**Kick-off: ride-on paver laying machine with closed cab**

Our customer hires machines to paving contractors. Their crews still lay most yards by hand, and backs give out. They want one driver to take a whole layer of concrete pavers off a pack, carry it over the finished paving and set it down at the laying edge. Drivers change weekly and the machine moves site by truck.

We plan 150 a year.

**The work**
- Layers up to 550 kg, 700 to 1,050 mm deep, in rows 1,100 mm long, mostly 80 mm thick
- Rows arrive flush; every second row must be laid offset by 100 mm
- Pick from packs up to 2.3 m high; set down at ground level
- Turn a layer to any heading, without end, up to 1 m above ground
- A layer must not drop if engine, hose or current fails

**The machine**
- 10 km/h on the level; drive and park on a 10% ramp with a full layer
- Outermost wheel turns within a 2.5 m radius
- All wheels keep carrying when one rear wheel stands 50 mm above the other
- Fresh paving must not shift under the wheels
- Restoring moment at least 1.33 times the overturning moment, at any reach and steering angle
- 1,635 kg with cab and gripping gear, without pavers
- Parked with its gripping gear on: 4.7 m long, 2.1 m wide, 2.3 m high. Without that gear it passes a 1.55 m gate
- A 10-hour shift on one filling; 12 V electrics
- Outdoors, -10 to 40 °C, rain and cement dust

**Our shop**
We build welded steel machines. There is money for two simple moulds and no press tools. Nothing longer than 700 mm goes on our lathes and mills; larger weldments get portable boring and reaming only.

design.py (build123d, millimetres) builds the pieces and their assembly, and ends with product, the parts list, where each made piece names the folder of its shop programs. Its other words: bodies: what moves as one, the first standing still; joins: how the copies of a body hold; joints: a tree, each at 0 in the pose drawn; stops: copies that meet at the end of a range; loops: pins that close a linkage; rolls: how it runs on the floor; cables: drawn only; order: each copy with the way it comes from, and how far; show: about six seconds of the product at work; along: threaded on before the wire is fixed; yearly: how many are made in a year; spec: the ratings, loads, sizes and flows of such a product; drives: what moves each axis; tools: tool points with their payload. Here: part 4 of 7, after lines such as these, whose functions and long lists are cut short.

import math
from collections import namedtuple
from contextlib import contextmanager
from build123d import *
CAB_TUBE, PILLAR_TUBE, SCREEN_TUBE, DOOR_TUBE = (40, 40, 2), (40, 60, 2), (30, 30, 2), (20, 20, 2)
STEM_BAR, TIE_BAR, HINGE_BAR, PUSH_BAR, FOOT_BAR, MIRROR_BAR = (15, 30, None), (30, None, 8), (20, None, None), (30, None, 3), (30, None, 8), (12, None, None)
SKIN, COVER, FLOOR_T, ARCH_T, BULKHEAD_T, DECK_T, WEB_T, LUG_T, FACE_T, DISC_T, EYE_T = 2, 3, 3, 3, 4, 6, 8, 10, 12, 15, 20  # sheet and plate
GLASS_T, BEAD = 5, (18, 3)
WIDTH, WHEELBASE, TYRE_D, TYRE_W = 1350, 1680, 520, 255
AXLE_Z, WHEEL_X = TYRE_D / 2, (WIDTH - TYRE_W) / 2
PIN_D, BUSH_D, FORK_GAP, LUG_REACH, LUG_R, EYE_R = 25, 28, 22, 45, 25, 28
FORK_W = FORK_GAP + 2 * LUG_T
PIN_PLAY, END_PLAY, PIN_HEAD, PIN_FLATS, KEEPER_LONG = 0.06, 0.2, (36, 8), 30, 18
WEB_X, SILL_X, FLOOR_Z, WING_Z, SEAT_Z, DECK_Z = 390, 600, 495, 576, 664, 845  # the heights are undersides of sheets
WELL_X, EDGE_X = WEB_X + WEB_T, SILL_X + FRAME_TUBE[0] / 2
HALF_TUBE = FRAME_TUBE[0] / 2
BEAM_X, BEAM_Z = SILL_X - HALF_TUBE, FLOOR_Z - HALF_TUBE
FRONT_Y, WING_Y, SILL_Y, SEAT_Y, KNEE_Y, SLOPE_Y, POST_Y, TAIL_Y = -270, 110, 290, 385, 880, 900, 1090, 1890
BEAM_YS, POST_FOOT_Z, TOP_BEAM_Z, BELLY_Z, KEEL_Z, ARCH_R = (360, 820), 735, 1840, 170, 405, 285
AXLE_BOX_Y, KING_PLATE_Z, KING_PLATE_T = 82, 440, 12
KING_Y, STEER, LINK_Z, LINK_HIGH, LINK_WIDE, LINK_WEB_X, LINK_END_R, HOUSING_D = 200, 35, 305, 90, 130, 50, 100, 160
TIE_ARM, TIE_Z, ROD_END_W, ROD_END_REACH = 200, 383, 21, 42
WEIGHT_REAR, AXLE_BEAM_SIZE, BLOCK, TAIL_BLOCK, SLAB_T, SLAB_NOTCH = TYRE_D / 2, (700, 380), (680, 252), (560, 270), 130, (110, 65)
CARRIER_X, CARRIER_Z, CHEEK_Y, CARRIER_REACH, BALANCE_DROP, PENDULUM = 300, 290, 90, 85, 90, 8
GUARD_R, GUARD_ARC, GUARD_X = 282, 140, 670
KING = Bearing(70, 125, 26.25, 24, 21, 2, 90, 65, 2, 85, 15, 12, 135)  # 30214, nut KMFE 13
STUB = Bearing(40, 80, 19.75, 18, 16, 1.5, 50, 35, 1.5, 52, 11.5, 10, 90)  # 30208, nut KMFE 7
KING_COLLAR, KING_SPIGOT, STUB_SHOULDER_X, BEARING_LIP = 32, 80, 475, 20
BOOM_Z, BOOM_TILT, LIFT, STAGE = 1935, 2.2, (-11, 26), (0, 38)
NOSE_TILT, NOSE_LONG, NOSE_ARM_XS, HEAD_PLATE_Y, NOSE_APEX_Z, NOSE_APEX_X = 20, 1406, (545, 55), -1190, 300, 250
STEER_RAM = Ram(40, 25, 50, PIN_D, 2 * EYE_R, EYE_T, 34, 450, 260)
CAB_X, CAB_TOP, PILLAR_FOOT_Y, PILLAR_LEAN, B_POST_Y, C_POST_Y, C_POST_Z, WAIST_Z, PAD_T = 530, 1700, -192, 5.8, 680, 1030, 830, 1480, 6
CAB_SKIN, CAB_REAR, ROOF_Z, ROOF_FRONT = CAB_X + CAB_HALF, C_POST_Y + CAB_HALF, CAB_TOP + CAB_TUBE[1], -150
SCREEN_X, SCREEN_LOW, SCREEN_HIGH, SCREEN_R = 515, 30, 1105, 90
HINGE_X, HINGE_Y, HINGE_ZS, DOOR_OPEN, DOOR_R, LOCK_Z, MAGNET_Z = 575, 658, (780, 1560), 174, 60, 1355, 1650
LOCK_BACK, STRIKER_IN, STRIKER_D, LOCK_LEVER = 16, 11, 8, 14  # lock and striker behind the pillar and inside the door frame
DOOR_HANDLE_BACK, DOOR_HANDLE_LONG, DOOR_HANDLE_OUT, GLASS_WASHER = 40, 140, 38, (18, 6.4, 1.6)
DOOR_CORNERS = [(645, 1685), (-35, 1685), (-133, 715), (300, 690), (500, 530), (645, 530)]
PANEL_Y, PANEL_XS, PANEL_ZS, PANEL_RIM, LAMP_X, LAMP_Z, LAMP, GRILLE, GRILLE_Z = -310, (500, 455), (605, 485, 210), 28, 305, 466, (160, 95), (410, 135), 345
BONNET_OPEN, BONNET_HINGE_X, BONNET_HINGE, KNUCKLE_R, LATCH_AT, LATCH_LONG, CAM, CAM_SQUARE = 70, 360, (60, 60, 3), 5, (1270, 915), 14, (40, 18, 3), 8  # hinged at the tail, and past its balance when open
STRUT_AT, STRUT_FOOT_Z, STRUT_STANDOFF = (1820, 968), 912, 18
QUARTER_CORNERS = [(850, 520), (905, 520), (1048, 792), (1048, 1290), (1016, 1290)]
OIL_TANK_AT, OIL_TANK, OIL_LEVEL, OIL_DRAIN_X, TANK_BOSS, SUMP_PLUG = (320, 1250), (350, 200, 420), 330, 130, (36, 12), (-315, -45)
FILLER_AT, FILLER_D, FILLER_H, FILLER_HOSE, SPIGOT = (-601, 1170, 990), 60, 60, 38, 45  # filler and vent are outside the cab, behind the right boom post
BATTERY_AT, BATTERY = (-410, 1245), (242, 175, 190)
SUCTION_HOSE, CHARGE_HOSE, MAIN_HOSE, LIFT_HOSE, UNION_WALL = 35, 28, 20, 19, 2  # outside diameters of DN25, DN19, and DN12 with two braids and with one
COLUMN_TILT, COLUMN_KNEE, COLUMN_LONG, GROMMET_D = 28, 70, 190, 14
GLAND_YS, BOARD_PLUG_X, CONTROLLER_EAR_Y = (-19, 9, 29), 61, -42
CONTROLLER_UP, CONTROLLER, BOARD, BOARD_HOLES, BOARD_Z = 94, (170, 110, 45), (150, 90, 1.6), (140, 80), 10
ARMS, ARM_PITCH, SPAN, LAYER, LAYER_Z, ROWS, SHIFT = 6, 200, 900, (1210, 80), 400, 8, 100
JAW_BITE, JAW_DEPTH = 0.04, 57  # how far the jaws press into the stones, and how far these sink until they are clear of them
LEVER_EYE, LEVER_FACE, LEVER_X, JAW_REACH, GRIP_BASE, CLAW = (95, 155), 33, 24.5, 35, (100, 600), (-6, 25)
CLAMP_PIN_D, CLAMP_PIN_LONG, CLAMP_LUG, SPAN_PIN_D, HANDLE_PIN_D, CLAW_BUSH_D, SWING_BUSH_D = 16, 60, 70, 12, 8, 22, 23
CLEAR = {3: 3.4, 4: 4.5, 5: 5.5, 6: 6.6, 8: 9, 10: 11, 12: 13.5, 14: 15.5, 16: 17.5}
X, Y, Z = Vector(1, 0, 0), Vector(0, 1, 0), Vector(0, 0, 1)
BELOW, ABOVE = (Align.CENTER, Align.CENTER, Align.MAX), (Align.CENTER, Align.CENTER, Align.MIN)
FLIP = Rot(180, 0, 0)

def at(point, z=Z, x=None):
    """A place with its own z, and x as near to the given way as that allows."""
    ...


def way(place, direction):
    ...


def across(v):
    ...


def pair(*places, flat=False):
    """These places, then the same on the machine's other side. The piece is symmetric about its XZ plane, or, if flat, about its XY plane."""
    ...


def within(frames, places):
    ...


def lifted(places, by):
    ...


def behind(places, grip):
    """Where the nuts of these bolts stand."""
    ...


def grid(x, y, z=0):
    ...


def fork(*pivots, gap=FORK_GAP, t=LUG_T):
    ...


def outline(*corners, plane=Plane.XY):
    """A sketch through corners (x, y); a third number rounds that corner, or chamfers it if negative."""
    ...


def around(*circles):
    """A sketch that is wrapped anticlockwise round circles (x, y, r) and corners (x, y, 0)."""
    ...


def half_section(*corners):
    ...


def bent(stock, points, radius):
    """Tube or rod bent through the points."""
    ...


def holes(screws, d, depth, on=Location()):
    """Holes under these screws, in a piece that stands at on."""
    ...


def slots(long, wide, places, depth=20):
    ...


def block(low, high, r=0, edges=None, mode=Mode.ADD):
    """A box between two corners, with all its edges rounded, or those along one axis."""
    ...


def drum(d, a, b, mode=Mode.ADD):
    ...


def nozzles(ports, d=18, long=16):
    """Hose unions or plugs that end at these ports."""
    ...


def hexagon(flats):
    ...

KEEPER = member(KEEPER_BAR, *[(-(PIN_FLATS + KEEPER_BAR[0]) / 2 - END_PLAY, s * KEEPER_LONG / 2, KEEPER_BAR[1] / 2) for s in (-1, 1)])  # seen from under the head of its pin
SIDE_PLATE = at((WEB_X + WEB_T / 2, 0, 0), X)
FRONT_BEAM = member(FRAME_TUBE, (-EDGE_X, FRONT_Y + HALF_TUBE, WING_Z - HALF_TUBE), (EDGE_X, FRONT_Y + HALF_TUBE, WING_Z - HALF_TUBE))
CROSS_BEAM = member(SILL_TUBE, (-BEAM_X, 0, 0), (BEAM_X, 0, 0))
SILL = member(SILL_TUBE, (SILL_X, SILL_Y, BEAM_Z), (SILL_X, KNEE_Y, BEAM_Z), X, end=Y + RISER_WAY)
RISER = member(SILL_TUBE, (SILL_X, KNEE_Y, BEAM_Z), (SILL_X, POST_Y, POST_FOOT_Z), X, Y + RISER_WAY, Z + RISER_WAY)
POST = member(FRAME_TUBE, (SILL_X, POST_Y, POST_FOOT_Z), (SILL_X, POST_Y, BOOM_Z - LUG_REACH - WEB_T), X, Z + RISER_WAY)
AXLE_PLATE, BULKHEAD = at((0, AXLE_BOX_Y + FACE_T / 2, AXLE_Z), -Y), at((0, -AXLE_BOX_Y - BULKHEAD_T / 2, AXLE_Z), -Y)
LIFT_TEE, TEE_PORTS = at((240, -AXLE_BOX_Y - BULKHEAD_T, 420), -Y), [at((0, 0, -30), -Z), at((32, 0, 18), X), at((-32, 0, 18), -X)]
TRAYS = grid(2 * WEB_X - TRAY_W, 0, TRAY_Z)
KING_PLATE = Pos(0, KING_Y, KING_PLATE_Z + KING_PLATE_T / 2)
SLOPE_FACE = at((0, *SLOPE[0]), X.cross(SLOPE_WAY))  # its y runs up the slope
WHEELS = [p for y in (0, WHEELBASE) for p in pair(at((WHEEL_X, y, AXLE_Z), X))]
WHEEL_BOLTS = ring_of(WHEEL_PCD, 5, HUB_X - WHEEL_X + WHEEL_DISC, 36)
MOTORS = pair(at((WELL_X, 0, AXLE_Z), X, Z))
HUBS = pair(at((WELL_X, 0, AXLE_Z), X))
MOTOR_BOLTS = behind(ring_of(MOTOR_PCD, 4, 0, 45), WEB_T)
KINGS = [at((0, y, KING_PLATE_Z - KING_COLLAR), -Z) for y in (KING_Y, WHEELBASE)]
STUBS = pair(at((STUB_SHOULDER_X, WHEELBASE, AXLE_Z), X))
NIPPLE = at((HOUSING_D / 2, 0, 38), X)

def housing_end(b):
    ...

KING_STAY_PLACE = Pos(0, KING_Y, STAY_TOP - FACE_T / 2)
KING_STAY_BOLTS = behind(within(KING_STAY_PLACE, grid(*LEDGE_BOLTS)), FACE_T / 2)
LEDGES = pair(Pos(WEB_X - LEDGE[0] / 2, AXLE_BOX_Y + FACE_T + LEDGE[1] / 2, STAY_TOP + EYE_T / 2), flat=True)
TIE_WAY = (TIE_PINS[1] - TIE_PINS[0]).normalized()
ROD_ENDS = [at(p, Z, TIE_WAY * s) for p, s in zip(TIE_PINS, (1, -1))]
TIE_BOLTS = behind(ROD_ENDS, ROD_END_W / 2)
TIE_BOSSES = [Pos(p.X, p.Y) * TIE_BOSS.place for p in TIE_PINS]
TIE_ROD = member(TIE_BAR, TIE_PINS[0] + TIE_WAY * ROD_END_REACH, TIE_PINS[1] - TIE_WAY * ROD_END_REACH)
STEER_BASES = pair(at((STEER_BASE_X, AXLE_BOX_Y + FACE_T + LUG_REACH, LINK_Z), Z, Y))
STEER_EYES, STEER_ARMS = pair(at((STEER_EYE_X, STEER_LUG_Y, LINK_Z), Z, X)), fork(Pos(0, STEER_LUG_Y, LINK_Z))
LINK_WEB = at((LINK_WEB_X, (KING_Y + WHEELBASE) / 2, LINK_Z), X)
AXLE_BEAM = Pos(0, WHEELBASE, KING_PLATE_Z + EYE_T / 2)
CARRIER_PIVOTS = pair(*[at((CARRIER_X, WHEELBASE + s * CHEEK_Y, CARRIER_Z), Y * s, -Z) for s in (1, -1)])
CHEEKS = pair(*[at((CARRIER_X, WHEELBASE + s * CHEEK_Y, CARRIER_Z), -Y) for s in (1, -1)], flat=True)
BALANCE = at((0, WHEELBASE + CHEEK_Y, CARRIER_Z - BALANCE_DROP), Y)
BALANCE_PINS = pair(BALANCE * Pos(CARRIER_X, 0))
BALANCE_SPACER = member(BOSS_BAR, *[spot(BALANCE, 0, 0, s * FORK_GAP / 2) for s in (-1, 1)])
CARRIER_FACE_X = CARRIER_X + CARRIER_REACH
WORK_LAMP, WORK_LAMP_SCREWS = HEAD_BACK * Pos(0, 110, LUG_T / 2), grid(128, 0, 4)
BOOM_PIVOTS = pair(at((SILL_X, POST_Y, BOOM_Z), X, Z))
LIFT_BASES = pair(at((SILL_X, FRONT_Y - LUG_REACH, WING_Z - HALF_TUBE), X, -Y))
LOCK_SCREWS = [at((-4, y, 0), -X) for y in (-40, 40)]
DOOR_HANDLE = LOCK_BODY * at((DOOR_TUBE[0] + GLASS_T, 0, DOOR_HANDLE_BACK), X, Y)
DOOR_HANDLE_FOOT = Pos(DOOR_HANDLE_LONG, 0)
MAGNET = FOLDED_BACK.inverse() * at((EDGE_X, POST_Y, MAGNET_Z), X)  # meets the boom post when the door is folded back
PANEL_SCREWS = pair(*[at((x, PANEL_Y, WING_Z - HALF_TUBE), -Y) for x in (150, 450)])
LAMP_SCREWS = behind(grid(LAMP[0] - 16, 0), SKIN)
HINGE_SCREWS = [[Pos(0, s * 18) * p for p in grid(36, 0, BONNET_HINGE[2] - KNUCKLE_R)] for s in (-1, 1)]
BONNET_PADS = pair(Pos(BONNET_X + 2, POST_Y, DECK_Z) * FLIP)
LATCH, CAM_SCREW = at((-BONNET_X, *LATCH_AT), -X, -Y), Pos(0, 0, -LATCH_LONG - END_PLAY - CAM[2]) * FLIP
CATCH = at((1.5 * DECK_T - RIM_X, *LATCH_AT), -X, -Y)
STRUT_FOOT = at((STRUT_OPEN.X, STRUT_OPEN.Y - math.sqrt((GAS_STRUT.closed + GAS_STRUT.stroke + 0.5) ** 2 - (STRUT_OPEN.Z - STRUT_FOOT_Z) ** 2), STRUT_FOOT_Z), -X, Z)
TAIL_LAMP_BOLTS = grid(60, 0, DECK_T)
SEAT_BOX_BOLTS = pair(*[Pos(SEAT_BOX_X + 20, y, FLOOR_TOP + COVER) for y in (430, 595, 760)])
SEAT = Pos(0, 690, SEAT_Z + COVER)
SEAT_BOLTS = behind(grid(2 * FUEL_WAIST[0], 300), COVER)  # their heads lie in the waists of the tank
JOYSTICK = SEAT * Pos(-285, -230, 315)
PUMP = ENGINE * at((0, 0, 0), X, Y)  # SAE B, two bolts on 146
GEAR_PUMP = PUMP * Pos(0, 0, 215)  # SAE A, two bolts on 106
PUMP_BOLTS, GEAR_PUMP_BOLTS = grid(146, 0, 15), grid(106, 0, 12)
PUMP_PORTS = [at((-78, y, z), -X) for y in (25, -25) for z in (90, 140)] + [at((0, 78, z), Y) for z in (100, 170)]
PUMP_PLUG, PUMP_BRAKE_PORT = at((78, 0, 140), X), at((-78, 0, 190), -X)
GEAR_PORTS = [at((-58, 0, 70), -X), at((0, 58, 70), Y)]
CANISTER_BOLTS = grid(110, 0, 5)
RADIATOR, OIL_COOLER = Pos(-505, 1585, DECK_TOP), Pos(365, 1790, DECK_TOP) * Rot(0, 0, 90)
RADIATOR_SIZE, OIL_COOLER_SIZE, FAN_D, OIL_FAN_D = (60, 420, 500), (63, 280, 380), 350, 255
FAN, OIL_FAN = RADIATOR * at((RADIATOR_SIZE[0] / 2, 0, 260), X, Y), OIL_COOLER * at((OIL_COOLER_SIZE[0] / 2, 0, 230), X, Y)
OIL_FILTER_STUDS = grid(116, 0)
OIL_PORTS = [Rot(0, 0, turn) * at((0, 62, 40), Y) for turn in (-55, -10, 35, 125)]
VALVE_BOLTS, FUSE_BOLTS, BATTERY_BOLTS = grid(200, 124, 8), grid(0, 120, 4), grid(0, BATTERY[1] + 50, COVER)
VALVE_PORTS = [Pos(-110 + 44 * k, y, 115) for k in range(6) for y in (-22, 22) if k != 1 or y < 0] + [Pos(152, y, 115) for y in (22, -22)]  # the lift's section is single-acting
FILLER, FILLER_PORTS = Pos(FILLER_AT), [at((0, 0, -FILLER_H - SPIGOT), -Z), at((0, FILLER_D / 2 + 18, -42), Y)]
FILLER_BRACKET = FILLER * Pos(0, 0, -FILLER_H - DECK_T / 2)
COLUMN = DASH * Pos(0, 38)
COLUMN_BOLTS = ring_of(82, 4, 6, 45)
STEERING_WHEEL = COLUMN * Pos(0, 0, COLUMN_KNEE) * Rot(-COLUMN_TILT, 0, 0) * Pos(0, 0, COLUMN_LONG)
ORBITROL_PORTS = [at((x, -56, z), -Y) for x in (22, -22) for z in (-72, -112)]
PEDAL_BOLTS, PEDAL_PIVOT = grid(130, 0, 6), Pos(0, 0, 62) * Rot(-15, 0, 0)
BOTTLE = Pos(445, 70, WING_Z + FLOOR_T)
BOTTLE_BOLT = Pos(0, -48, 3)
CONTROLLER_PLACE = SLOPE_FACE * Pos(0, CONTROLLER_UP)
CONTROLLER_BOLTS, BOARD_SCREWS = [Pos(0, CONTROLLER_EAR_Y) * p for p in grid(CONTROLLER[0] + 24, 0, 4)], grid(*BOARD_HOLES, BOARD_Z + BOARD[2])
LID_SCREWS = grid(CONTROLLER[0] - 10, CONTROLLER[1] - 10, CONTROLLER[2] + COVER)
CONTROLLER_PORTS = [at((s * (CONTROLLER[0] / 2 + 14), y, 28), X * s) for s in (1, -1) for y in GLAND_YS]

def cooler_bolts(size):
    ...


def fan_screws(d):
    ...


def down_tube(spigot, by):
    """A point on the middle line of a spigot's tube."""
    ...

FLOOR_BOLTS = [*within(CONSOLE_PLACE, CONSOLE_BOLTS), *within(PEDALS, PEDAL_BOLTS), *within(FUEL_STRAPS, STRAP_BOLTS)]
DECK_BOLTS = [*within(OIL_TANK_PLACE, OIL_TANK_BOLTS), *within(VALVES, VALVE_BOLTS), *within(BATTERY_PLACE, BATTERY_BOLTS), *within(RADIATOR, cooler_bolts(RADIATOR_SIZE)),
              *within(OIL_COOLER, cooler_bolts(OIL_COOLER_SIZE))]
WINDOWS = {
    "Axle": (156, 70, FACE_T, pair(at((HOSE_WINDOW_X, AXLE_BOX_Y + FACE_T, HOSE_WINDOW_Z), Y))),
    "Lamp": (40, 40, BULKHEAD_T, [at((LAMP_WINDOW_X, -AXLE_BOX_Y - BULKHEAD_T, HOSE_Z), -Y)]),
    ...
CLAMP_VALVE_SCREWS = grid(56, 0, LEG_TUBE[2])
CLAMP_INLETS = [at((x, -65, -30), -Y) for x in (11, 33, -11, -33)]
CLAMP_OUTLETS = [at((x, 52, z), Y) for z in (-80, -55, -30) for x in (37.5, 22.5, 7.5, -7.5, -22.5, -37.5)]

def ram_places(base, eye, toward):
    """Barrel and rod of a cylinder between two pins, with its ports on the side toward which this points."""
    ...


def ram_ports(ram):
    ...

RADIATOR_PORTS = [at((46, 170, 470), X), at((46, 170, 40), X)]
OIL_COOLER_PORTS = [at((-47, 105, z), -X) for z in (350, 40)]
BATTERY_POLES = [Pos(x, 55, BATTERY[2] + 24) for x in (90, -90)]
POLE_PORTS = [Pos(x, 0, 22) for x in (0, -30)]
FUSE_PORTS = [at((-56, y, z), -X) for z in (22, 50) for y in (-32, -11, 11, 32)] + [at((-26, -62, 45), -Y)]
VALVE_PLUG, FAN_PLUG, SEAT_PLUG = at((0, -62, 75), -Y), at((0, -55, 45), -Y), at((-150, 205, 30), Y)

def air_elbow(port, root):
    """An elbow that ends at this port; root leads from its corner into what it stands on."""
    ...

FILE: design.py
def make_travel_pump():
    with BuildPart() as pump:
        extrude(around((73, 0, 15), (0, 1, 61), (-73, 0, 15), (0, -1, 61)), 15)
        Cylinder(50.75, 9, align=BELOW)
        block((-56, -66, 15), (56, 66, 70), 20, Axis.Z)
        block((-62, -62, 70), (62, 62, 215), 8, Axis.Z)
        nozzles([*PUMP_PORTS, PUMP_PLUG], 24, 20)
        nozzles(PUMP_PORTS[5:], CHARGE_HOSE + 2 * UNION_WALL, 20)
        nozzles([PUMP_BRAKE_PORT], 14, 20)
        holes(PUMP_BOLTS, CLEAR[12], 15)
        holes(within(GEAR_PUMP, GEAR_PUMP_BOLTS), 10, 32, PUMP)
    return pump.part


def make_gear_pump():
    with BuildPart() as pump:
        extrude(around((53, 0, 12), (0, 1, 45), (-53, 0, 12), (0, -1, 45)), 12)
        block((-40, -46, 12), (40, 46, 105), 16, Axis.Z)
        for port, hose in zip(GEAR_PORTS, (MAIN_HOSE, SUCTION_HOSE)):
            nozzles([port], hose + 2 * UNION_WALL, 20)
        holes(GEAR_PUMP_BOLTS, CLEAR[10], 12)
    return pump.part


def canister_flange():
    block((-70, -22, 0), (70, 22, 5), 10, Axis.Z)
    holes(CANISTER_BOLTS, CLEAR[8], 5)


AIR_OUTLET = at((-130, 85, 60), -Z)


def make_air_cleaner():
    with BuildPart() as cleaner:
        canister_flange()
        block((-20, -10, 5), (20, 25, 120))
        drum(150, (0, 85, 40), (0, 85, 330))
        drum(158, (0, 85, 270), (0, 85, 285))
        air_elbow(AIR_OUTLET, X * 90)
    return cleaner.part


def make_silencer():
    with BuildPart() as silencer:
        canister_flange()
        bent((40, None, None), [(0, 0, 5), (0, 0, 85), (0, 110, 85)], 40)
        drum(120, (-140, 110, 85), (270, 110, 85))
        drum(40, (230, 110, 85), (230, 520, 85))
        drum(36, (230, 200, 85), (230, 520, 85), Mode.SUBTRACT)
    return silencer.part


def cooler(size, ports):
    t, w, h = size
    block((-t / 2, -w / 2, 0), (t / 2, w / 2, h), 5, Axis.Y)
    block((-18, -w / 2 - 28, 0), (18, w / 2 + 28, 5))
    with Locations(*[(0, 0, z) for z in range(80, h - 70, 20)]):
        Box(t, 0.55 * w, 8, mode=Mode.SUBTRACT)
    nozzles(ports, 28, 20)
    holes(cooler_bolts(size), CLEAR[8], 5)


def make_radiator():
    with BuildPart() as radiator:
        cooler(RADIATOR_SIZE, RADIATOR_PORTS)
        drum(44, (0, 0, RADIATOR_SIZE[2]), (0, 0, RADIATOR_SIZE[2] + 25))
        holes(within(FAN, fan_screws(FAN_D)), 6, 18, RADIATOR)
    return radiator.part


def make_oil_cooler():
    with BuildPart() as core:
        cooler(OIL_COOLER_SIZE, OIL_COOLER_PORTS)
        holes(within(OIL_FAN, fan_screws(OIL_FAN_D)), 6, 18, OIL_COOLER)
    return core.part


def make_fan(d):
    r, hub = d / 2, 40
    with BuildPart() as fan:
        Cylinder(r, 35, align=ABOVE)
        with PolarLocations(r + 10, 4, 45):
            Box(44, 26, 4, align=ABOVE)
        Hole(r - 6)
        drum(90, (0, 0, 5), (0, 0, 60))
        with Locations((0, 0, 31)):
            with PolarLocations((hub + r - 4) / 2, 4, 45):
                Box(r - 4 - hub, 10, 6)
        with Locations(*[Rot(0, 0, 360 * k / 7) * Pos((hub + r - 16) / 2, 0, 15) * Rot(18, 0, 0) for k in range(7)]):
            Box(r - 12 - hub, 50, 2.5)
        nozzles([FAN_PLUG], 14)
        holes(fan_screws(d), CLEAR[6], 4)
    return fan.part


def make_oil_filter():
    with BuildPart() as head:
        extrude(around((58, 0, 11), (0, 1, 48), (-58, 0, 11), (0, -1, 48)), 8)
        drum(92, (0, 0, 8), (0, 0, 70))
        drum(80, (0, 0, 0), (0, 0, -190))
        drum(28, (0, 0, -190), (0, 0, 40 - OIL_TANK[2]))
        nozzles(OIL_PORTS[2:], 28, 30)
        for port, hose in zip(OIL_PORTS, (SUCTION_HOSE, CHARGE_HOSE)):
            nozzles([port], hose + 2 * UNION_WALL, 30)
        holes(lifted(OIL_FILTER_STUDS, 8), CLEAR[6], 8)
        holes(lifted(OIL_FILTER_STUDS, 1.5), 8, 1.5)
    return head.part


def make_screw_plug(window=0):
    """A drain plug, or with a window a level glass."""
    with BuildPart() as plug:
        Cylinder(11, TANK_BOSS[1], align=BELOW)
        Cylinder(14, 3, align=ABOVE)
        extrude(hexagon(24), 11)
        if window:
            holes([Pos(0, 0, 11)], window, 2)
    return plug.part


def make_lift_tee():
    with BuildPart() as tee:
        Cylinder(11, 20, align=BELOW)
        extrude(hexagon(27), 8)
        block((-16, -10, 8), (16, 10, 28), 3)
        nozzles(TEE_PORTS)
    return tee.part


def make_valve_block():
    with BuildPart() as valves:
        block((-136, -74, 0), (170, 74, 8), 8, Axis.Z)
        block((-136, -40, 8), (170, 40, 100), 4, Axis.Z)
        for k in range(6):  # one section for each of steering supply, lift, second stage, rotator, aligning and gripping
            drum(36, (-110 + 44 * k, -50, 45), (-110 + 44 * k, 50, 45))
        nozzles(VALVE_PORTS)
        for k, hose in ((2, LIFT_HOSE), (11, MAIN_HOSE), (12, MAIN_HOSE)):
            nozzles([VALVE_PORTS[k]], hose + 2 * UNION_WALL)
        nozzles([VALVE_PLUG], 22, 24)
        holes(VALVE_BOLTS, CLEAR[8], 8)
    return valves.part


def make_battery():
    w, d, h = BATTERY
    with BuildPart() as battery:
        block((-w / 2, -d / 2, 0), (w / 2, d / 2, h), 6)
        for s in (1, -1):  # the strap lies between the lid's raised halves
            block((s * 15, 8 - d / 2, h), (s * (w / 2 - 8), d / 2 - 8, h + 8))
        nozzles(BATTERY_POLES, 18, 18)
    return battery.part


def make_pole_fuse():
    with BuildPart() as fuse:
        block((-48, -16, -14), (18, 16, 8), 5, Axis.Z)
        nozzles(POLE_PORTS, 16)
        holes([Location()], 18, 14)
    return fuse.part


def make_fuse_box():
    with BuildPart() as box:
        block((-25, -72, 0), (25, 72, 4), 6, Axis.Z)
        block((-42, -48, 0), (42, 48, 70), 6, Axis.Z)
        drum(30, (0, 0, 70), (0, 0, 84))  # isolator
        block((-20, -4, 84), (20, 4, 100), 2)
        nozzles(FUSE_PORTS, 16)
        holes(FUSE_BOLTS, CLEAR[6], 4)
    return box.part


def make_spigot(spigot, d, ports):
    """A fitting that is welded on the fuel tank, with hose nipples of this diameter."""
    with BuildPart() as fitting:
        Cylinder(spigot.flange / 2, 8, align=ABOVE)
        nozzles(ports, d, ports[0].position.Z)
        if spigot.tube:
            drum(spigot.tube, down_tube(spigot, -7), down_tube(spigot, spigot.long))
        else:
            Hole(spigot.hole / 2)
    return fitting.part


def make_filler_neck():
    r, hose, foot, end = FILLER_D / 2, FILLER_HOSE / 2, -FILLER_H, -FILLER_H - SPIGOT
    with BuildPart() as neck:
        revolve(half_section((r - 3, 0), (r, 0), (r, foot), (hose, foot), (hose, end), (hose - 2, end), (hose - 2, foot + 2), (r - 3, foot + 8)), Axis.Z)
        nozzles(FILLER_PORTS[1:], 8, 19)
    return neck.part


def make_fuel_cap():
    with BuildPart() as cap:
        revolve(half_section((0, 22), (36, 22, 4), (36, -18), (FILLER_D / 2, -18), (FILLER_D / 2, 0), (0, 0)), Axis.Z)
    return cap.part

def make_controller_box():
    w, d, h = CONTROLLER
    with BuildPart() as box:
        block((-w / 2, -d / 2, 0), (w / 2, d / 2, h), 5, Axis.Z)
        block((-w / 2 - 22, CONTROLLER_EAR_Y - 12, 0), (w / 2 + 22, CONTROLLER_EAR_Y + 12, 4), 6, Axis.Z)
        nozzles(CONTROLLER_PORTS, 19)
        block((3 - w / 2, 3 - d / 2, 3), (w / 2 - 3, d / 2 - 3, h), 3, Axis.Z, Mode.SUBTRACT)
        with Locations(*grid(w - 10, d - 10)):
            Cylinder(4.8, h, align=ABOVE)
        with Locations(*grid(*BOARD_HOLES)):
            Cylinder(3.5, BOARD_Z, align=ABOVE)
        holes(CONTROLLER_PORTS, 13, 20)
        holes(CONTROLLER_BOLTS, CLEAR[6], 4)
        holes(BOARD_SCREWS, 3, 9)
        holes(LID_SCREWS, 4, 16)
    return box.part


def make_controller_lid():
    w, d, h = CONTROLLER
    with BuildPart() as lid:
        block((-w / 2, -d / 2, h), (w / 2, d / 2, h + COVER), 5, Axis.Z)
        holes(LID_SCREWS, CLEAR[4], COVER)
    return lid.part


# ---------------------------------------------------------------- bought: driver's place, glass and lamps

def make_seat():
    with BuildPart() as seat:
        block((-190, -190, 0), (190, 190, 75), 15, Axis.Z)
        block((-240, -260, 55), (240, 210, 150), 40)
        with Locations(Pos(0, 215, 115) * Rot(-5, 0, 0)):
            block((-235, -50, 0), (235, 45, 510), 40)
            block((-60, -15, 480), (60, 15, 540))
            block((-130, -45, 525), (130, 30, 665), 30)
        for s in (1, -1):  # armrests
            block((s * 250, -275, 270), (s * 320, 240, 315), 12)
            block((s * 200, 200, 277), (s * 280, 232, 307))
        nozzles([SEAT_PLUG], 14, 20)
        holes(SEAT_BOLTS, 8, 24)
        with Locations(SEAT.inverse() * JOYSTICK):
            Sphere(16.05, mode=Mode.SUBTRACT)
    return seat.part


def make_joystick():
    with BuildPart() as stick:
        Sphere(16)
        revolve(half_section((0, 10), (6, 10), (6, 40), (17, 45), (20, 135, 12), (0, 135)), Axis.Z)
    return stick.part


def make_steering_column():
    top = COLUMN.inverse() * STEERING_WHEEL
    with BuildPart() as column:
        block((-45, -45, 0), (45, 45, 6), 10, Axis.Z)
        bent((44, None, None), [(0, 0, 6), (0, 0, COLUMN_KNEE), top.position], 60)
        holes(COLUMN_BOLTS, CLEAR[10], 6)
        holes([top], 20.1, 60)
    return column.part


def make_steering_wheel():
    with BuildPart() as wheel:
        Cylinder(10, 58, align=BELOW)
        revolve(half_section((0, 0), (20, 0), (20, 1), (38, 6), (38, 40, 8), (0, 40)), Axis.Z)
        with Locations((0, 0, 28)):
            Torus(162, 14)
            with PolarLocations(95, 3, 270):
                Box(130, 26, 10)
    return wheel.part


def make_steering_unit():
    with BuildPart() as unit:
        block((-42, -42, -135), (42, 42, -COVER), 8, Axis.Z)
        nozzles(ORBITROL_PORTS)
        holes(COLUMN_BOLTS, 10, 28)
    return unit.part


def switch_body():
    Cylinder(15, 6, align=ABOVE)
    Cylinder(11, 50, align=BELOW)


def make_key_switch():
    with BuildPart() as switch:
        switch_body()
        block((-11, -1.5, 6), (11, 1.5, 34), 4, Axis.Y)
    return switch.part


def make_stop_button():
    with BuildPart() as button:
        switch_body()
        revolve(half_section((0, 6), (10, 6), (10, 20), (20, 22), (20, 36, 8), (0, 36)), Axis.Z)
    return button.part


def make_instrument():
    with BuildPart() as gauge:
        revolve(half_section((0, -50), (26, -50), (26, 0), (30, 0), (30, 6, 2), (24, 6), (24, 3), (0, 3)), Axis.Z)
    return gauge.part


def make_pedal_base():
    with BuildPart() as base:
        block((-78, -35, 0), (78, 35, 6), 10, Axis.Z)
        block((-22, -28, 6), (22, 28, 40), 4, Axis.Z)
        block((-22, -10, 40), (22, 10, 62))
        drum(20, (-22, 0, 62), (22, 0, 62))
        drum(10, (-32, 0, 62), (32, 0, 62))
        holes(PEDAL_BOLTS, CLEAR[8], 6)
    return base.part


def make_pedal():
    with BuildPart() as pedal:
        block((-45, -130, 14), (45, 110, 22), 20, Axis.Z)
        for s in (1, -1):
            block((s * 22.5, -12, -12), (s * 32, 12, 14), 4, Axis.X)
            block((s * 22.5, -12, 0), (s * 32, 12, 16))
        drum(10.1, (-40, 0, 0), (40, 0, 0), Mode.SUBTRACT)
    return pedal.part


def make_washer_bottle():
    with BuildPart() as bottle:
        block((-22, -34, 0), (22, 34, 105), 8)
        drum(24, (0, 0, 100), (0, 0, 116))
        block((-12, -60, 0), (12, -20, 3))
        holes([BOTTLE_BOLT], CLEAR[6], 3)
    return bottle.part


def screen_outline(grow):
    """The middle line of the windscreen's frame, grown."""
    x, low, high = SCREEN_X + grow, SCREEN_LOW - grow, SCREEN_HIGH + grow
    return outline(*[(*corner, SCREEN_R + grow) for corner in ((x, low), (x, high), (-x, high), (-x, low))])


def make_windscreen():
    with BuildPart() as pane:
        extrude(screen_outline(BEAD[0] / 2 + 2), GLASS_T)
    return pane.part


def make_glazing_bead():
    with BuildPart() as bead:
        extrude(screen_outline(BEAD[0] / 2), BEAD[1])
        extrude(screen_outline(-BEAD[0] / 2), BEAD[1], mode=Mode.SUBTRACT)
    return bead.part


def make_door_pane():
    with BuildPart() as pane:
        extrude(outline(*[(*c, DOOR_R) for c in DOOR_CORNERS[::-1]]), GLASS_T / 2, both=True)
        for place, d in ((DOOR_HANDLE, 24), (DOOR_HANDLE * DOOR_HANDLE_FOOT, 8)):
            holes([place], d, GLASS_T, at((CAB_SKIN + GLASS_T / 2, 0, 0), X))
    return pane.part


def make_quarter_pane():
    (low_y, low), (high_y, high) = QUARTER_CORNERS[0], QUARTER_CORNERS[-1]
    with BuildPart() as pane:
        extrude(outline((B_POST_Y, low, 10), (low_y - 4, low, 10), (high_y - 4, high + 4, 10), (CAB_REAR - 5, high + 4, 5), (CAB_REAR - 5, ROOF_Z - 15, 10), (B_POST_Y, ROOF_Z - 15, 10)), GLASS_T / 2, both=True)
    return pane.part


def make_rear_pane():
    with BuildPart() as pane:
        extrude(outline(*[(s * CAB_X, z, 15) for s, z in ((1, WAIST_Z + 12), (1, ROOF_Z - 15), (-1, ROOF_Z - 15), (-1, WAIST_Z + 12))]), GLASS_T / 2 - 0.5, both=True)
    return pane.part


def make_hinge_flag():
    reach = CAB_SKIN - HINGE_X
    with BuildPart() as flag:
        extrude(around((0, 0, 9), (reach, 16, 0), (reach, 9, 0)), 40, both=True)
        Box(70, 70, 41, mode=Mode.SUBTRACT)
        Cylinder(4, 42)
    return flag.part


def make_hinge_leaf():
    reach = CAB_SKIN - HINGE_X
    with BuildPart() as leaf:
        extrude(around((0, 0, 9), (reach, -5, 0), (reach, -10, 0)), 20.3, both=True)
        Hole(4.05)
    return leaf.part


def make_door_lock():
    mouth = STRIKER_D / 2 + 1.5
    with BuildPart() as lock:
        block((-4, -48, -10), (0, 48, 10), 3, Axis.X)
        block((-26, -30, -10), (-4, 30, 10), 3, Axis.X)
        block((-LOCK_LEVER - 4, -9, 8), (-LOCK_LEVER, 9, DOOR_HANDLE_BACK + 25))  # release lever: pulled from inside, pushed by the handle's button from outside
        block((-LOCK_LEVER - 18, -12, DOOR_HANDLE_BACK + 15), (-LOCK_LEVER - 2, 12, DOOR_HANDLE_BACK + 35), 4)
        block((-30, -mouth, -10), (-5, mouth, 6), mode=Mode.SUBTRACT)  # the mouth, in which its jaw takes the striker
        holes(LOCK_SCREWS, CLEAR[4], 4)
    return lock.part


def make_door_handle():
    long, out, lever = DOOR_HANDLE_LONG, DOOR_HANDLE_OUT, GLASS_T + DOOR_TUBE[0] + LOCK_LEVER
    with BuildPart() as handle:
        revolve(half_section((0, 1 - lever), (3, 1 - lever), (3, -18), (11, -18), (11, 0), (18, 0), (16, out + 10, 3), (10, out + 10), (10, out + 16, 2), (0, out + 16)), Axis.Z)  # push button and its plunger
        bent((18, None, None), [(0, 0, out), (long, 0, out), (long, 0, 4)], 25)
        drum(26, (long, 0, 0), (long, 0, 5))
        holes([DOOR_HANDLE_FOOT * FLIP], 6, 12)
        slots(9, 3, [Pos(0, 0, out + 16)], 8)  # for the key
    return handle.part


def hinge_half(side, knuckles):
    """A leaf of the bonnet's hinge; the pin lies along X."""
    long, wide, t = BONNET_HINGE
    block((-long / 2, side * (KNUCKLE_R + 1), -KNUCKLE_R), (long / 2, side * wide / 2, t - KNUCKLE_R))
    for a, b in knuckles:
        drum(2 * KNUCKLE_R, (a, 0, 0), (b, 0, 0))
        block((a, 0, -KNUCKLE_R), (b, side * wide / 2, t - KNUCKLE_R))
    holes(HINGE_SCREWS[side > 0], CLEAR[6], t)


def make_deck_leaf():
    end = BONNET_HINGE[0] / 2
    with BuildPart() as leaf:
        hinge_half(-1, [(-end, -end / 2), (end / 2, end)])
        drum(KNUCKLE_R, (-end, 0, 0), (end, 0, 0))
    return leaf.part


def make_bonnet_leaf():
    end = BONNET_HINGE[0] / 4 - END_PLAY
    with BuildPart() as leaf:
        hinge_half(1, [(-end, end)])
        drum(KNUCKLE_R + 0.1, (-end, 0, 0), (end, 0, 0), Mode.SUBTRACT)
    return leaf.part


def make_latch_housing():
    with BuildPart() as housing:
        revolve(half_section((6.05, 4), (15, 4, -2), (15, 0), (11, 0), (11, -LATCH_LONG), (6.05, -LATCH_LONG)), Axis.Z)
    return housing.part


def make_latch_knob():
    shoulder = -LATCH_LONG - END_PLAY
    with BuildPart() as knob:  # with its spindle
        drum(12, (0, 0, shoulder), (0, 0, 6))
        drum(20, (0, 0, 4 + END_PLAY), (0, 0, 10))
        block((-22, -3, 8), (22, 3, 26), 5, Axis.Y)
        block((-CAM_SQUARE / 2, -CAM_SQUARE / 2, shoulder - CAM[2]), (CAM_SQUARE / 2, CAM_SQUARE / 2, shoulder))
        holes([CAM_SCREW], 5, 14)
    return knob.part


def make_latch_cam():
    long, wide, t = CAM
    with BuildPart() as cam:
        block((-wide / 2, -wide / 2, -t), (long, wide / 2, 0), 4, Axis.Z)
        Box(CAM_SQUARE + 0.1, CAM_SQUARE + 0.1, t, align=BELOW, mode=Mode.SUBTRACT)
    return cam.part


def make_door_magnet():
    with BuildPart() as magnet:  # its rubber foot is a wedge on the pane
        Cylinder(20, 20, align=ABOVE)
        split(bisect_by=Plane(MAGNET.inverse() * at((CAB_SKIN + GLASS_T, 0, 0), X)), keep=Keep.TOP)
    return magnet.part


def make_mirror():
    with BuildPart() as glass:
        block((-40, -12, -25), (40, 12, 70), 10)
        holes([Pos(0, 0, -25) * FLIP], MIRROR_BAR[0], 25)
    return glass.part


def make_headlamp():
    with BuildPart() as lamp:
        with BuildSketch():
            Ellipse(LAMP[0] / 2, LAMP[1] / 2)
        extrude(amount=12)
        with BuildSketch(Plane.XY.offset(6)):
            Ellipse(LAMP[0] / 2 - 18, LAMP[1] / 2 - 12)
        extrude(amount=6, mode=Mode.SUBTRACT)
        block((20 - LAMP[0] / 2, 15 - LAMP[1] / 2, -45), (LAMP[0] / 2 - 20, LAMP[1] / 2 - 15, 0), 12, Axis.Z)
        holes(LAMP_SCREWS, 5, 11)
    return lamp.part


def make_headlamp_lens():
    with BuildPart() as lens:
        with BuildSketch(Plane.XY.offset(6)):
            Ellipse(LAMP[0] / 2 - 18.1, LAMP[1] / 2 - 12.1)
        extrude(amount=8)
    return lens.part


def make_tail_lamp():
    with BuildPart() as lamp:
        block((-70, -20, -70), (70, 45, 0), 8, Axis.Y)
        holes(TAIL_LAMP_BOLTS, 6, 20)
    return lamp.part


def make_work_lamp():
    with BuildPart() as lamp:
        block((-73, -14, 0), (73, 14, 4), 6, Axis.Z)
        block((-14, -14, 0), (14, 14, 30))
        with Locations(Pos(0, 22, 65) * Rot(-NOSE_TILT, 0, 0)):
            block((-55, -32, -45), (55, 32, 45), 8)
        holes(WORK_LAMP_SCREWS, CLEAR[6], 4)
    return lamp.part


def make_clamp_valve():
    with BuildPart() as valve:
        block((-45, -45, -105), (45, 40, 0), 4, Axis.Z)
        nozzles(CLAMP_INLETS, 18, 36)
        nozzles(CLAMP_OUTLETS, 13)
        holes(CLAMP_VALVE_SCREWS, 8, 24)
    return valve.part


def make_paver_layer():
    long, row = LAYER[0] - SHIFT, SPAN / ROWS
    with BuildPart() as layer:
        for k in range(ROWS):
            with Locations((SHIFT / 2 * (1 if k % 2 else -1), row * (k + 0.5))):
                Box(long, row + 2 * JAW_BITE, LAYER[1] - 3, align=ABOVE)
                with GridLocations(long / 5, 0, 5, 1):
                    Box(long / 5 - 6, row - 6, LAYER[1], align=ABOVE)
    return layer.part


# ---------------------------------------------------------------- assembly: helpers

COPIES, WHERE, BODIES, JOINS, JOINTS, LOOPS, DRIVES, STOPS, STEPS, RAMS = {}, {}, {}, [], [], [], [], [], [[]], {}
SIDES, CLAWS_OPEN = ("left", "right"), {f"claw {k + 1}": CLAW[1] for k in range(ARMS)}
AT_REST = {"lift": 0, "second stage": 0, "hanger": 0}
EMPTY = {**AT_REST, "pavers": JAW_DEPTH}


def xyz(v):
    return [round(c, 4) + 0.0 for c in v]


def spread(items, count):
    """One item, or a list of them, shared out evenly."""
    items = items if isinstance(items, list) else [items]
    return [items[k * len(items) // count] for k in range(count)]


def sided(name):
    return [f"{side} {name}" for side in SIDES]


def stand(piece, bodies, places, **joins):
    """More copies of a piece, shared out among the bodies; gives their names. Each join names a copy, a list to share out, or a tuple of these."""
    places, there = places if isinstance(places, list) else [places], COPIES.setdefault(piece, [])
    names = [f"{piece}-{len(there) + k + 1}" for k in range(len(places))]
    there += places
    for name, body, place in zip(names, spread(bodies, len(names)), places):
        WHERE[name] = place
        BODIES.setdefault(body, []).append(name)
    for how, others in joins.items():
        join(names, others, how)
    return names


def join(names, others, how):
    for other in others if isinstance(others, tuple) else (others,):
        count = max(len(names), len(other) if isinstance(other, list) else 1)
        JOINS.extend([a, b, how] for a, b in zip(spread(names, count), spread(other, count)))


def moves(side, travel):
    return {"path": [xyz(v) for v in side]} if isinstance(side, list) else {"from": xyz(Vector(side).normalized()), "travel": travel}


def step(names, side=1, travel=60, then=()):
    """Copies come in along their own z (1 or -1), or from a side that is given for the left and mirrored for the right; then: the rest of their way out."""
    batches = {}
    for name in names:
        first = way(WHERE[name], Z * side) if isinstance(side, int) else outward(SIDES[WHERE[name].position.X < -1], side)
        how = moves([first * travel, *then] if then else first, travel)
        batches.setdefault(str(how), {"put": [], **how})["put"].append(name)
    STEPS[-1].extend(batches.values())
    return names


def put(piece, bodies, places, side=1, travel=60, then=(), **joins):
    return step(stand(piece, bodies, places, **joins), side, travel, then)


@contextmanager
def aside(name, side, travel=0):
    """What is put inside is built on the bench, and then goes in as one."""
    STEPS.append([])
    yield
    steps = STEPS.pop()
    STEPS[-1].extend([{"group": name, "steps": steps}, {"put": [f"@{name}"], **moves(side, travel)}])


def bolt(d, long, bodies, places, grip=None, then=()):
    """Hexagon bolts, with lock nuts behind the grip if they don't go into tapped holes."""
    places = places if isinstance(places, list) else [places]
    put(f"Bolt M{d}x{long}", bodies, places, 1, long + 2, then)
    if grip:
        put(f"Lock nut M{d}", bodies, behind(places, grip), 1, long - grip + 2)


def screw(d, long, bodies, places):
    put(f"Screw M{d}x{long}", bodies, places, 1, long + 2)


def rivet_nuts(d, bodies, screws, grip, tubes):
    put(f"Rivet nut M{d}", bodies, lifted(screws, -grip), 1, 20, crimp=tubes)


def weld_nuts(d, bolts, under, sheet):
    """Under a sheet whose lower face is the XY plane of a place."""
    feet = [(under.inverse() * p).position for p in bolts]
    put(f"Weld nut M{d}", "frame", [under * Pos(p.X, p.Y) * FLIP for p in feet], 1, 10, weld=sheet)


def trim(name, sheets, body="frame"):
    put(f"{name} trim", body, WINDOWS[name][3], 1, WINDOWS[name][2] + 4, snap=sheets)


def keepers(body, pivots, cheeks, grip=FORK_W):
    """Each is welded to the cheek on which its pin's head will lie."""
    heads = lifted(pivots, grip / 2)
    put("Pin keeper", body, within(heads, [KEEPER.place]), 1, 10, weld=[min(cheeks, key=lambda name: (WHERE[name].position - p.position).length) for p in heads])


def lugs(body, pivots, side, weld):
    keepers(body, pivots, put("Lug", body, fork(*pivots), side, weld=weld))


def pin(bodies, *pivots, piece="Pivot pin", grip=FORK_W, nut=20, shift=0, then=()):
    """A pin or shoulder screw whose lock nut seats on the shoulder, so that the fork isn't squeezed."""
    heads = lifted(pivots, grip / 2 + shift)
    put(piece, bodies, heads, 1, grip + 30)
    put(f"Lock nut M{nut}", bodies, behind(heads, grip + END_PLAY), 1, 30, then)


def clamp_pin(bodies, *pivots, washer=False):
    if washer:
        put("Washer M16", bodies, lifted(pivots, LEVER_X + WEB_T / 2), 1, 10)
    pin(bodies, *pivots, piece="Shoulder screw 16x60", grip=CLAMP_PIN_LONG, nut=12, shift=(CLAMP_PIN_LONG / 2 - LEVER_X - WEB_T / 2) * washer)


def hinge(body, on, place, name=None, **more):
    JOINTS.append({"name": name or body, "type": "hinge", "on": on, "moves": body, "at": xyz(place.position), "axis": xyz(way(place, Z)), **more})


def loop(a, b, place):
    LOOPS.append({"between": [a, b], "at": xyz(place.position), "axis": xyz(way(place, Z))})


def drive(joint, by, rated, speed, relief=1.25, brake=False):
    """Torque of the working stroke at working pressure; the relief valve is set so many times higher."""
    DRIVES.append({"joint": joint, "by": by, "rated": rated, "peak": round(relief * rated), "speed": speed, "brake": brake})


def cylinder(name, kind, ram, on, works, base, eye, toward, side, travel=120, studs=()):
    """A cylinder between a pin on one body and a pin on the body that it works, with its ports on the side toward which this points."""
    barrel, rod = ram_places(base, eye, toward)
    names = stand(f"{kind} barrel", f"{name} barrel", barrel) + stand(f"{kind} rod", f"{name} rod", rod)
    STEPS[-1].append({"put": [*names, *studs], **moves(side, travel)})
    hinge(f"{name} barrel", on, base)
    JOINTS.append({"name": f"{name} rod", "type": "slide", "on": f"{name} barrel", "moves": f"{name} rod", "at": xyz(base.position), "axis": xyz(way(barrel, X))})
    loop(f"{name} rod", works, eye)
    RAMS[name] = within(barrel, ram_ports(ram))
    return names


def bearings(kind, b, place, housing, turning, fixed):
    """Two taper roller bearings and a seal go into a housing; gives the cones."""
    cones = []
    for seat in (place, place * Pos(0, 0, b.span) * FLIP):
        cones += stand(f"{kind} bearing cone", fixed, seat)
        step([cones[-1], *stand(f"{kind} bearing cup", turning, seat, press=housing)], -1, 70)
    put(f"{kind} seal", turning, place * Pos(0, 0, 2 - BEARING_LIP), -1, 20, press=housing)
    return cones


def close_bearings(kind, b, place, housing, turning, fixed):
    put(f"{kind} nut", fixed, place * Pos(0, 0, b.span))
    put(f"{kind} cap", turning, place * Pos(0, 0, housing_end(b)), press=housing)


def outward(side, v):
    return Vector(v) if side == "left" else across(Vector(v))


# ---------------------------------------------------------------- assembly: the build, step by step
# Every screw that has no lock nut is set in medium threadlocker. Welds are fillets without their beads

def build_frame():
    f = "frame"
    plates = put("Side plate", f, pair(SIDE_PLATE, flat=True))
    beams = put("Cross beam", f, [Pos(0, y, BEAM_Z) * CROSS_BEAM.place for y in BEAM_YS], X, 1200, weld=tuple(plates))
    deck_beam, = put("Cross beam", f, Pos(0, POST_Y, DECK_Z - HALF_TUBE) * CROSS_BEAM.place, Z, 80, weld=plates)
    axle_plate, = put("Axle plate", f, AXLE_PLATE, -Z, 340, weld=plates)
    bulkhead, = put("Bulkhead", f, BULKHEAD, -Z, 340, weld=plates)
    king_plate, = put("Kingpin plate", f, KING_PLATE, -Z, 300, weld=(plates, axle_plate, beams[0]))
    put("Kingpin", f, KINGS[0], weld=king_plate)
    put("Tie boss", f, TIE_BOSSES[0], -Z, weld=king_plate)
    put("Hose tray", f, TRAYS, -Z, 420, weld=(plates, *beams))
    lugs(f, [p * FLIP for p in STEER_BASES], Y, axle_plate)
    put("Stay ledge", f, LEDGES, -Z, 100, weld=(plates, axle_plate))
    with aside("floor", Z, 400):
        floor = put("Floor", f, Location(), weld=(plates, beams, axle_plate, bulkhead))
        weld_nuts(8, FLOOR_BOLTS, Pos(0, 0, FLOOR_Z), floor)
        weld_nuts(6, within(CONTROLLER_PLACE, CONTROLLER_BOLTS), SLOPE_FACE * Pos(0, 0, -FLOOR_T), floor)
    front_beam, = put("Front beam", f, FRONT_BEAM.place, Z, 80, weld=plates)
    lugs(f, LIFT_BASES, -Y, front_beam)
    sills = put("Sill", f, pair(SILL.place, flat=True), X, weld=tuple(beams))
    risers = put("Sill riser", f, pair(RISER.place, flat=True), X, weld=sills)
    posts = put("Boom post", f, pair(POST.place, flat=True), X, weld=(risers, deck_beam))
    with aside("deck", Z, 60):
        deck = put("Deck", f, Location(), weld=(plates, deck_beam))
        weld_nuts(8, DECK_BOLTS, Pos(0, 0, DECK_Z), deck)
        put("Strut lug", f, STRUT_FOOT * Pos(0, 0, STRUT_STANDOFF + DECK_T / 2), Z, weld=deck)
        put("Bonnet catch", f, CATCH, Z, weld=deck)
    put("Filler neck", f, FILLER, 1, 60, weld=put("Filler bracket", f, FILLER_BRACKET, Y, weld=posts[1]))
    put("Cross beam", f, Pos(0, POST_Y, TOP_BEAM_Z) * CROSS_BEAM.place, Y, weld=posts)
    caps = put("Post cap", f, pair(Pos(SILL_X, POST_Y, BOOM_Z - LUG_REACH - WEB_T)), weld=posts)
    lugs(f, BOOM_PIVOTS, Z, caps)
    wings = [put(f"{side.title()} wing", f, Location(), Z, 100, weld=(plate, sill, front_beam))[0] for side, plate, sill in zip(SIDES, plates, sills)]
    weld_nuts(6, [BOTTLE * BOTTLE_BOLT], Pos(0, 0, WING_Z), wings[0])
    weld_nuts(8, SEAT_BOX_BOLTS, Pos(0, 0, FLOOR_Z), wings)
    put("Wheel arch", f, pair(at((EDGE_X + ARCH_T / 2, 0, 0), X), flat=True), X, weld=(wings, sills, front_beam))
    rivet_nuts(8, f, PANEL_SCREWS, FRONT_Y - PANEL_Y, front_beam)
    for name, sheets in (("Axle", axle_plate), ("Lamp", bulkhead), ("Side", plates), ("Filler", plates[1]), ("Console", floor), ("Slope", floor), ("Valve", deck), ("Pump", deck)):
        trim(name, sheets)
    put("Lift tee", f, LIFT_TEE, 1, 40)
    put("Panel nut", f, behind([LIFT_TEE], BULKHEAD_T), 1, 40, [Z * -300])
    put("Bonnet pad", f, BONNET_PADS, -1, 10, glue=deck_beam)
    return posts


def build_steering():
    with aside("link and rear axle", -Z, 260):
        housings = put("Bearing housing", "link", [k * Rot(0, 0, turn) for k, turn in zip(KINGS, (0, 180))])
        webs = put("Link web", "link", pair(LINK_WEB, flat=True), X, weld=tuple(housings))
        for s in (1, -1):
            put("Link flange", "link", Pos(0, LINK_WEB.position.Y, LINK_Z + s * (LINK_HIGH + WEB_T) / 2), s, 100, weld=(webs, housings))
        keepers("link", [p * FLIP for p in STEER_EYES], put("Steering arm", "link", STEER_ARMS, X, 200, weld=tuple(webs)))
        put("Grease nipple", "link", [WHERE[h] * Rot(0, 0, 90) * NIPPLE for h in housings], 1, 10)
        cones = [bearings("Kingpin", KING, k, h, "link", body) for k, h, body in zip(KINGS, housings, ("frame", "axle"))]
        with aside("rear axle", Z, 300):
            beam = weight = put("Axle beam", "axle", AXLE_BEAM)[0]
            king, = put("Turntable pin", "axle", KINGS[1], weld=beam)
            put("Tie boss", "axle", TIE_BOSSES[1], -Z, weld=beam)
            keepers("axle", CARRIER_PIVOTS, put("Carrier hanger", "axle", fork(*CHEEKS), -Z, weld=beam))
            put("Tail weight", "axle", at((0, WHEELBASE + WEIGHT_REAR, KING_PLATE_Z), -Y), -Z, weld=beam)
            for k in range(2):
                weight, = put("Counterweight", "axle", AXLE_BEAM * Pos(0, WEIGHT_REAR - BLOCK[1] / 2, EYE_T / 2 + k * SLAB_T), weld=weight)
        join(cones[1], king, "press")
        close_bearings("Kingpin", KING, KINGS[1], housings[1], "link", "axle")
        with aside("tie rod", -TIE_WAY, 1700):
            put("Tie rod", "tie rod", TIE_ROD.place)
            for end, body, s in zip(ROD_ENDS, ("frame", "axle"), (-1, 1)):
                with aside(f"rod end on {body}", TIE_WAY * s, 40):
                    step(stand("Rod end", "tie rod", end) + stand("Rod end ball", body, end))
                    put("Jam nut", "tie rod", end * at((ROD_END_REACH, 0, 0), -X), -1, 40)
        bolt(16, 45, "axle", TIE_BOLTS[1])
    join(cones[0], "Kingpin-1", "press")
    put("Kingpin nut", "frame", KINGS[0] * Pos(0, 0, KING.span))
    put("Journal seal", "link", KINGS[0] * Pos(0, 0, housing_end(KING)) * FLIP, -1, 40, press=housings[0])
    bolt(16, 45, "frame", TIE_BOLTS[0])
    hinge("link", "frame", Pos(0, KING_Y, LINK_Z), "steer", range=[-STEER, STEER])
    hinge("axle", "link", Pos(0, WHEELBASE, LINK_Z), "turntable")
    hinge("tie rod", "frame", ROD_ENDS[0])
    loop("tie rod", "axle", ROD_ENDS[1])
    for side, base, eye in zip(SIDES, STEER_BASES, STEER_EYES):
        unit = cylinder(f"{side} steering", "Steering cylinder", STEER_RAM, "frame", "link", base, eye, outward(side, X), [outward(side, (55, 20, 0)), Y * 130, Z * -200])
        pin(["frame", "link"], base * FLIP, eye * FLIP, then=[outward(side, (95, 0, 0)), Y * 160, Z * -300])
    drive("steer", unit, 4400, 25)  # with the other cylinder, at 125 bar
    put("Kingpin stay", "frame", KING_STAY_PLACE, -Z, 100)
    bolt(16, 30, "frame", KING_STAY_BOLTS)

    for k, side in enumerate(SIDES):
        body, wheel, out = f"{side} carrier", f"{side} rear wheel", outward(side, X)
        face = lambda x: pair(at((x, WHEELBASE, AXLE_Z), X), flat=True)[k]
        with aside(body, out, 200):
            plate, = put("Carrier plate", body, face(CARRIER_FACE_X + DISC_T / 2))
            cheeks = put("Carrier cheek", body, CHEEKS[2 * k:2 * k + 2], -X, weld=plate)
            stub, = put("Stub axle", body, STUBS[k], weld=plate)
            put("Mudguard", body, face((GUARD_X + CARRIER_FACE_X) / 2), X, weld=plate)
            put("Bush", body, CARRIER_PIVOTS[2 * k:2 * k + 2], 1, 30, press=cheeks)
            put("Bush", body, BALANCE_PINS[k], 1, 30, press=cheeks[0])
        pin("axle", *CARRIER_PIVOTS[2 * k:2 * k + 2])
        with aside(f"{side} rear hub", out, 160):
            hub, = put("Rear hub", wheel, STUBS[k])
            cones = bearings("Hub", STUB, STUBS[k], hub, wheel, body)
        join(cones, stub, "press")
        close_bearings("Hub", STUB, STUBS[k], hub, wheel, body)
        hinge(wheel, body, at(WHEELS[2 + k].position, X))
        STOPS.append({"joint": "pendulum", "at": PENDULUM * (2 * k - 1), "between": [cheeks[0], beam]})
    with aside("balance bar", -Z, 100):
        bars = put("Balance bar", "balance bar", fork(BALANCE))
        put("Balance spacer", "balance bar", BALANCE_SPACER.place, -Z, weld=bars)
        keepers("balance bar", BALANCE_PINS, bars)
    pin("balance bar", *BALANCE_PINS)
    hinge("left carrier", "axle", CARRIER_PIVOTS[0], "pendulum", range=[-PENDULUM, PENDULUM], holds_by="load")
    hinge("right carrier", "axle", CARRIER_PIVOTS[2])
    hinge("balance bar", "left carrier", BALANCE_PINS[0])
    loop("balance bar", "right carrier", BALANCE_PINS[1])


def build_wheels():
    motors, hubs = stand("Wheel motor", "frame", MOTORS), stand("Motor hub", sided("front wheel"), HUBS)
    step(motors + hubs, 1, 240)
    put("Bolt M12x25", "frame", within(MOTORS, MOTOR_BOLTS), 1, 220, [Z * -250])
    wheels = sided("front wheel") + sided("rear wheel")
    step(stand("Rim", wheels, WHEELS) + stand("Tyre", wheels, WHEELS), 1, 300)
    bolt(14, 20, wheels, within(WHEELS, WHEEL_BOLTS))
    for wheel, place, motor, hub in zip(wheels, WHEELS, motors, hubs):
        hinge(wheel, "frame", at(place.position, X))
        drive(wheel, [motor, hub], 600, 730, brake=True)
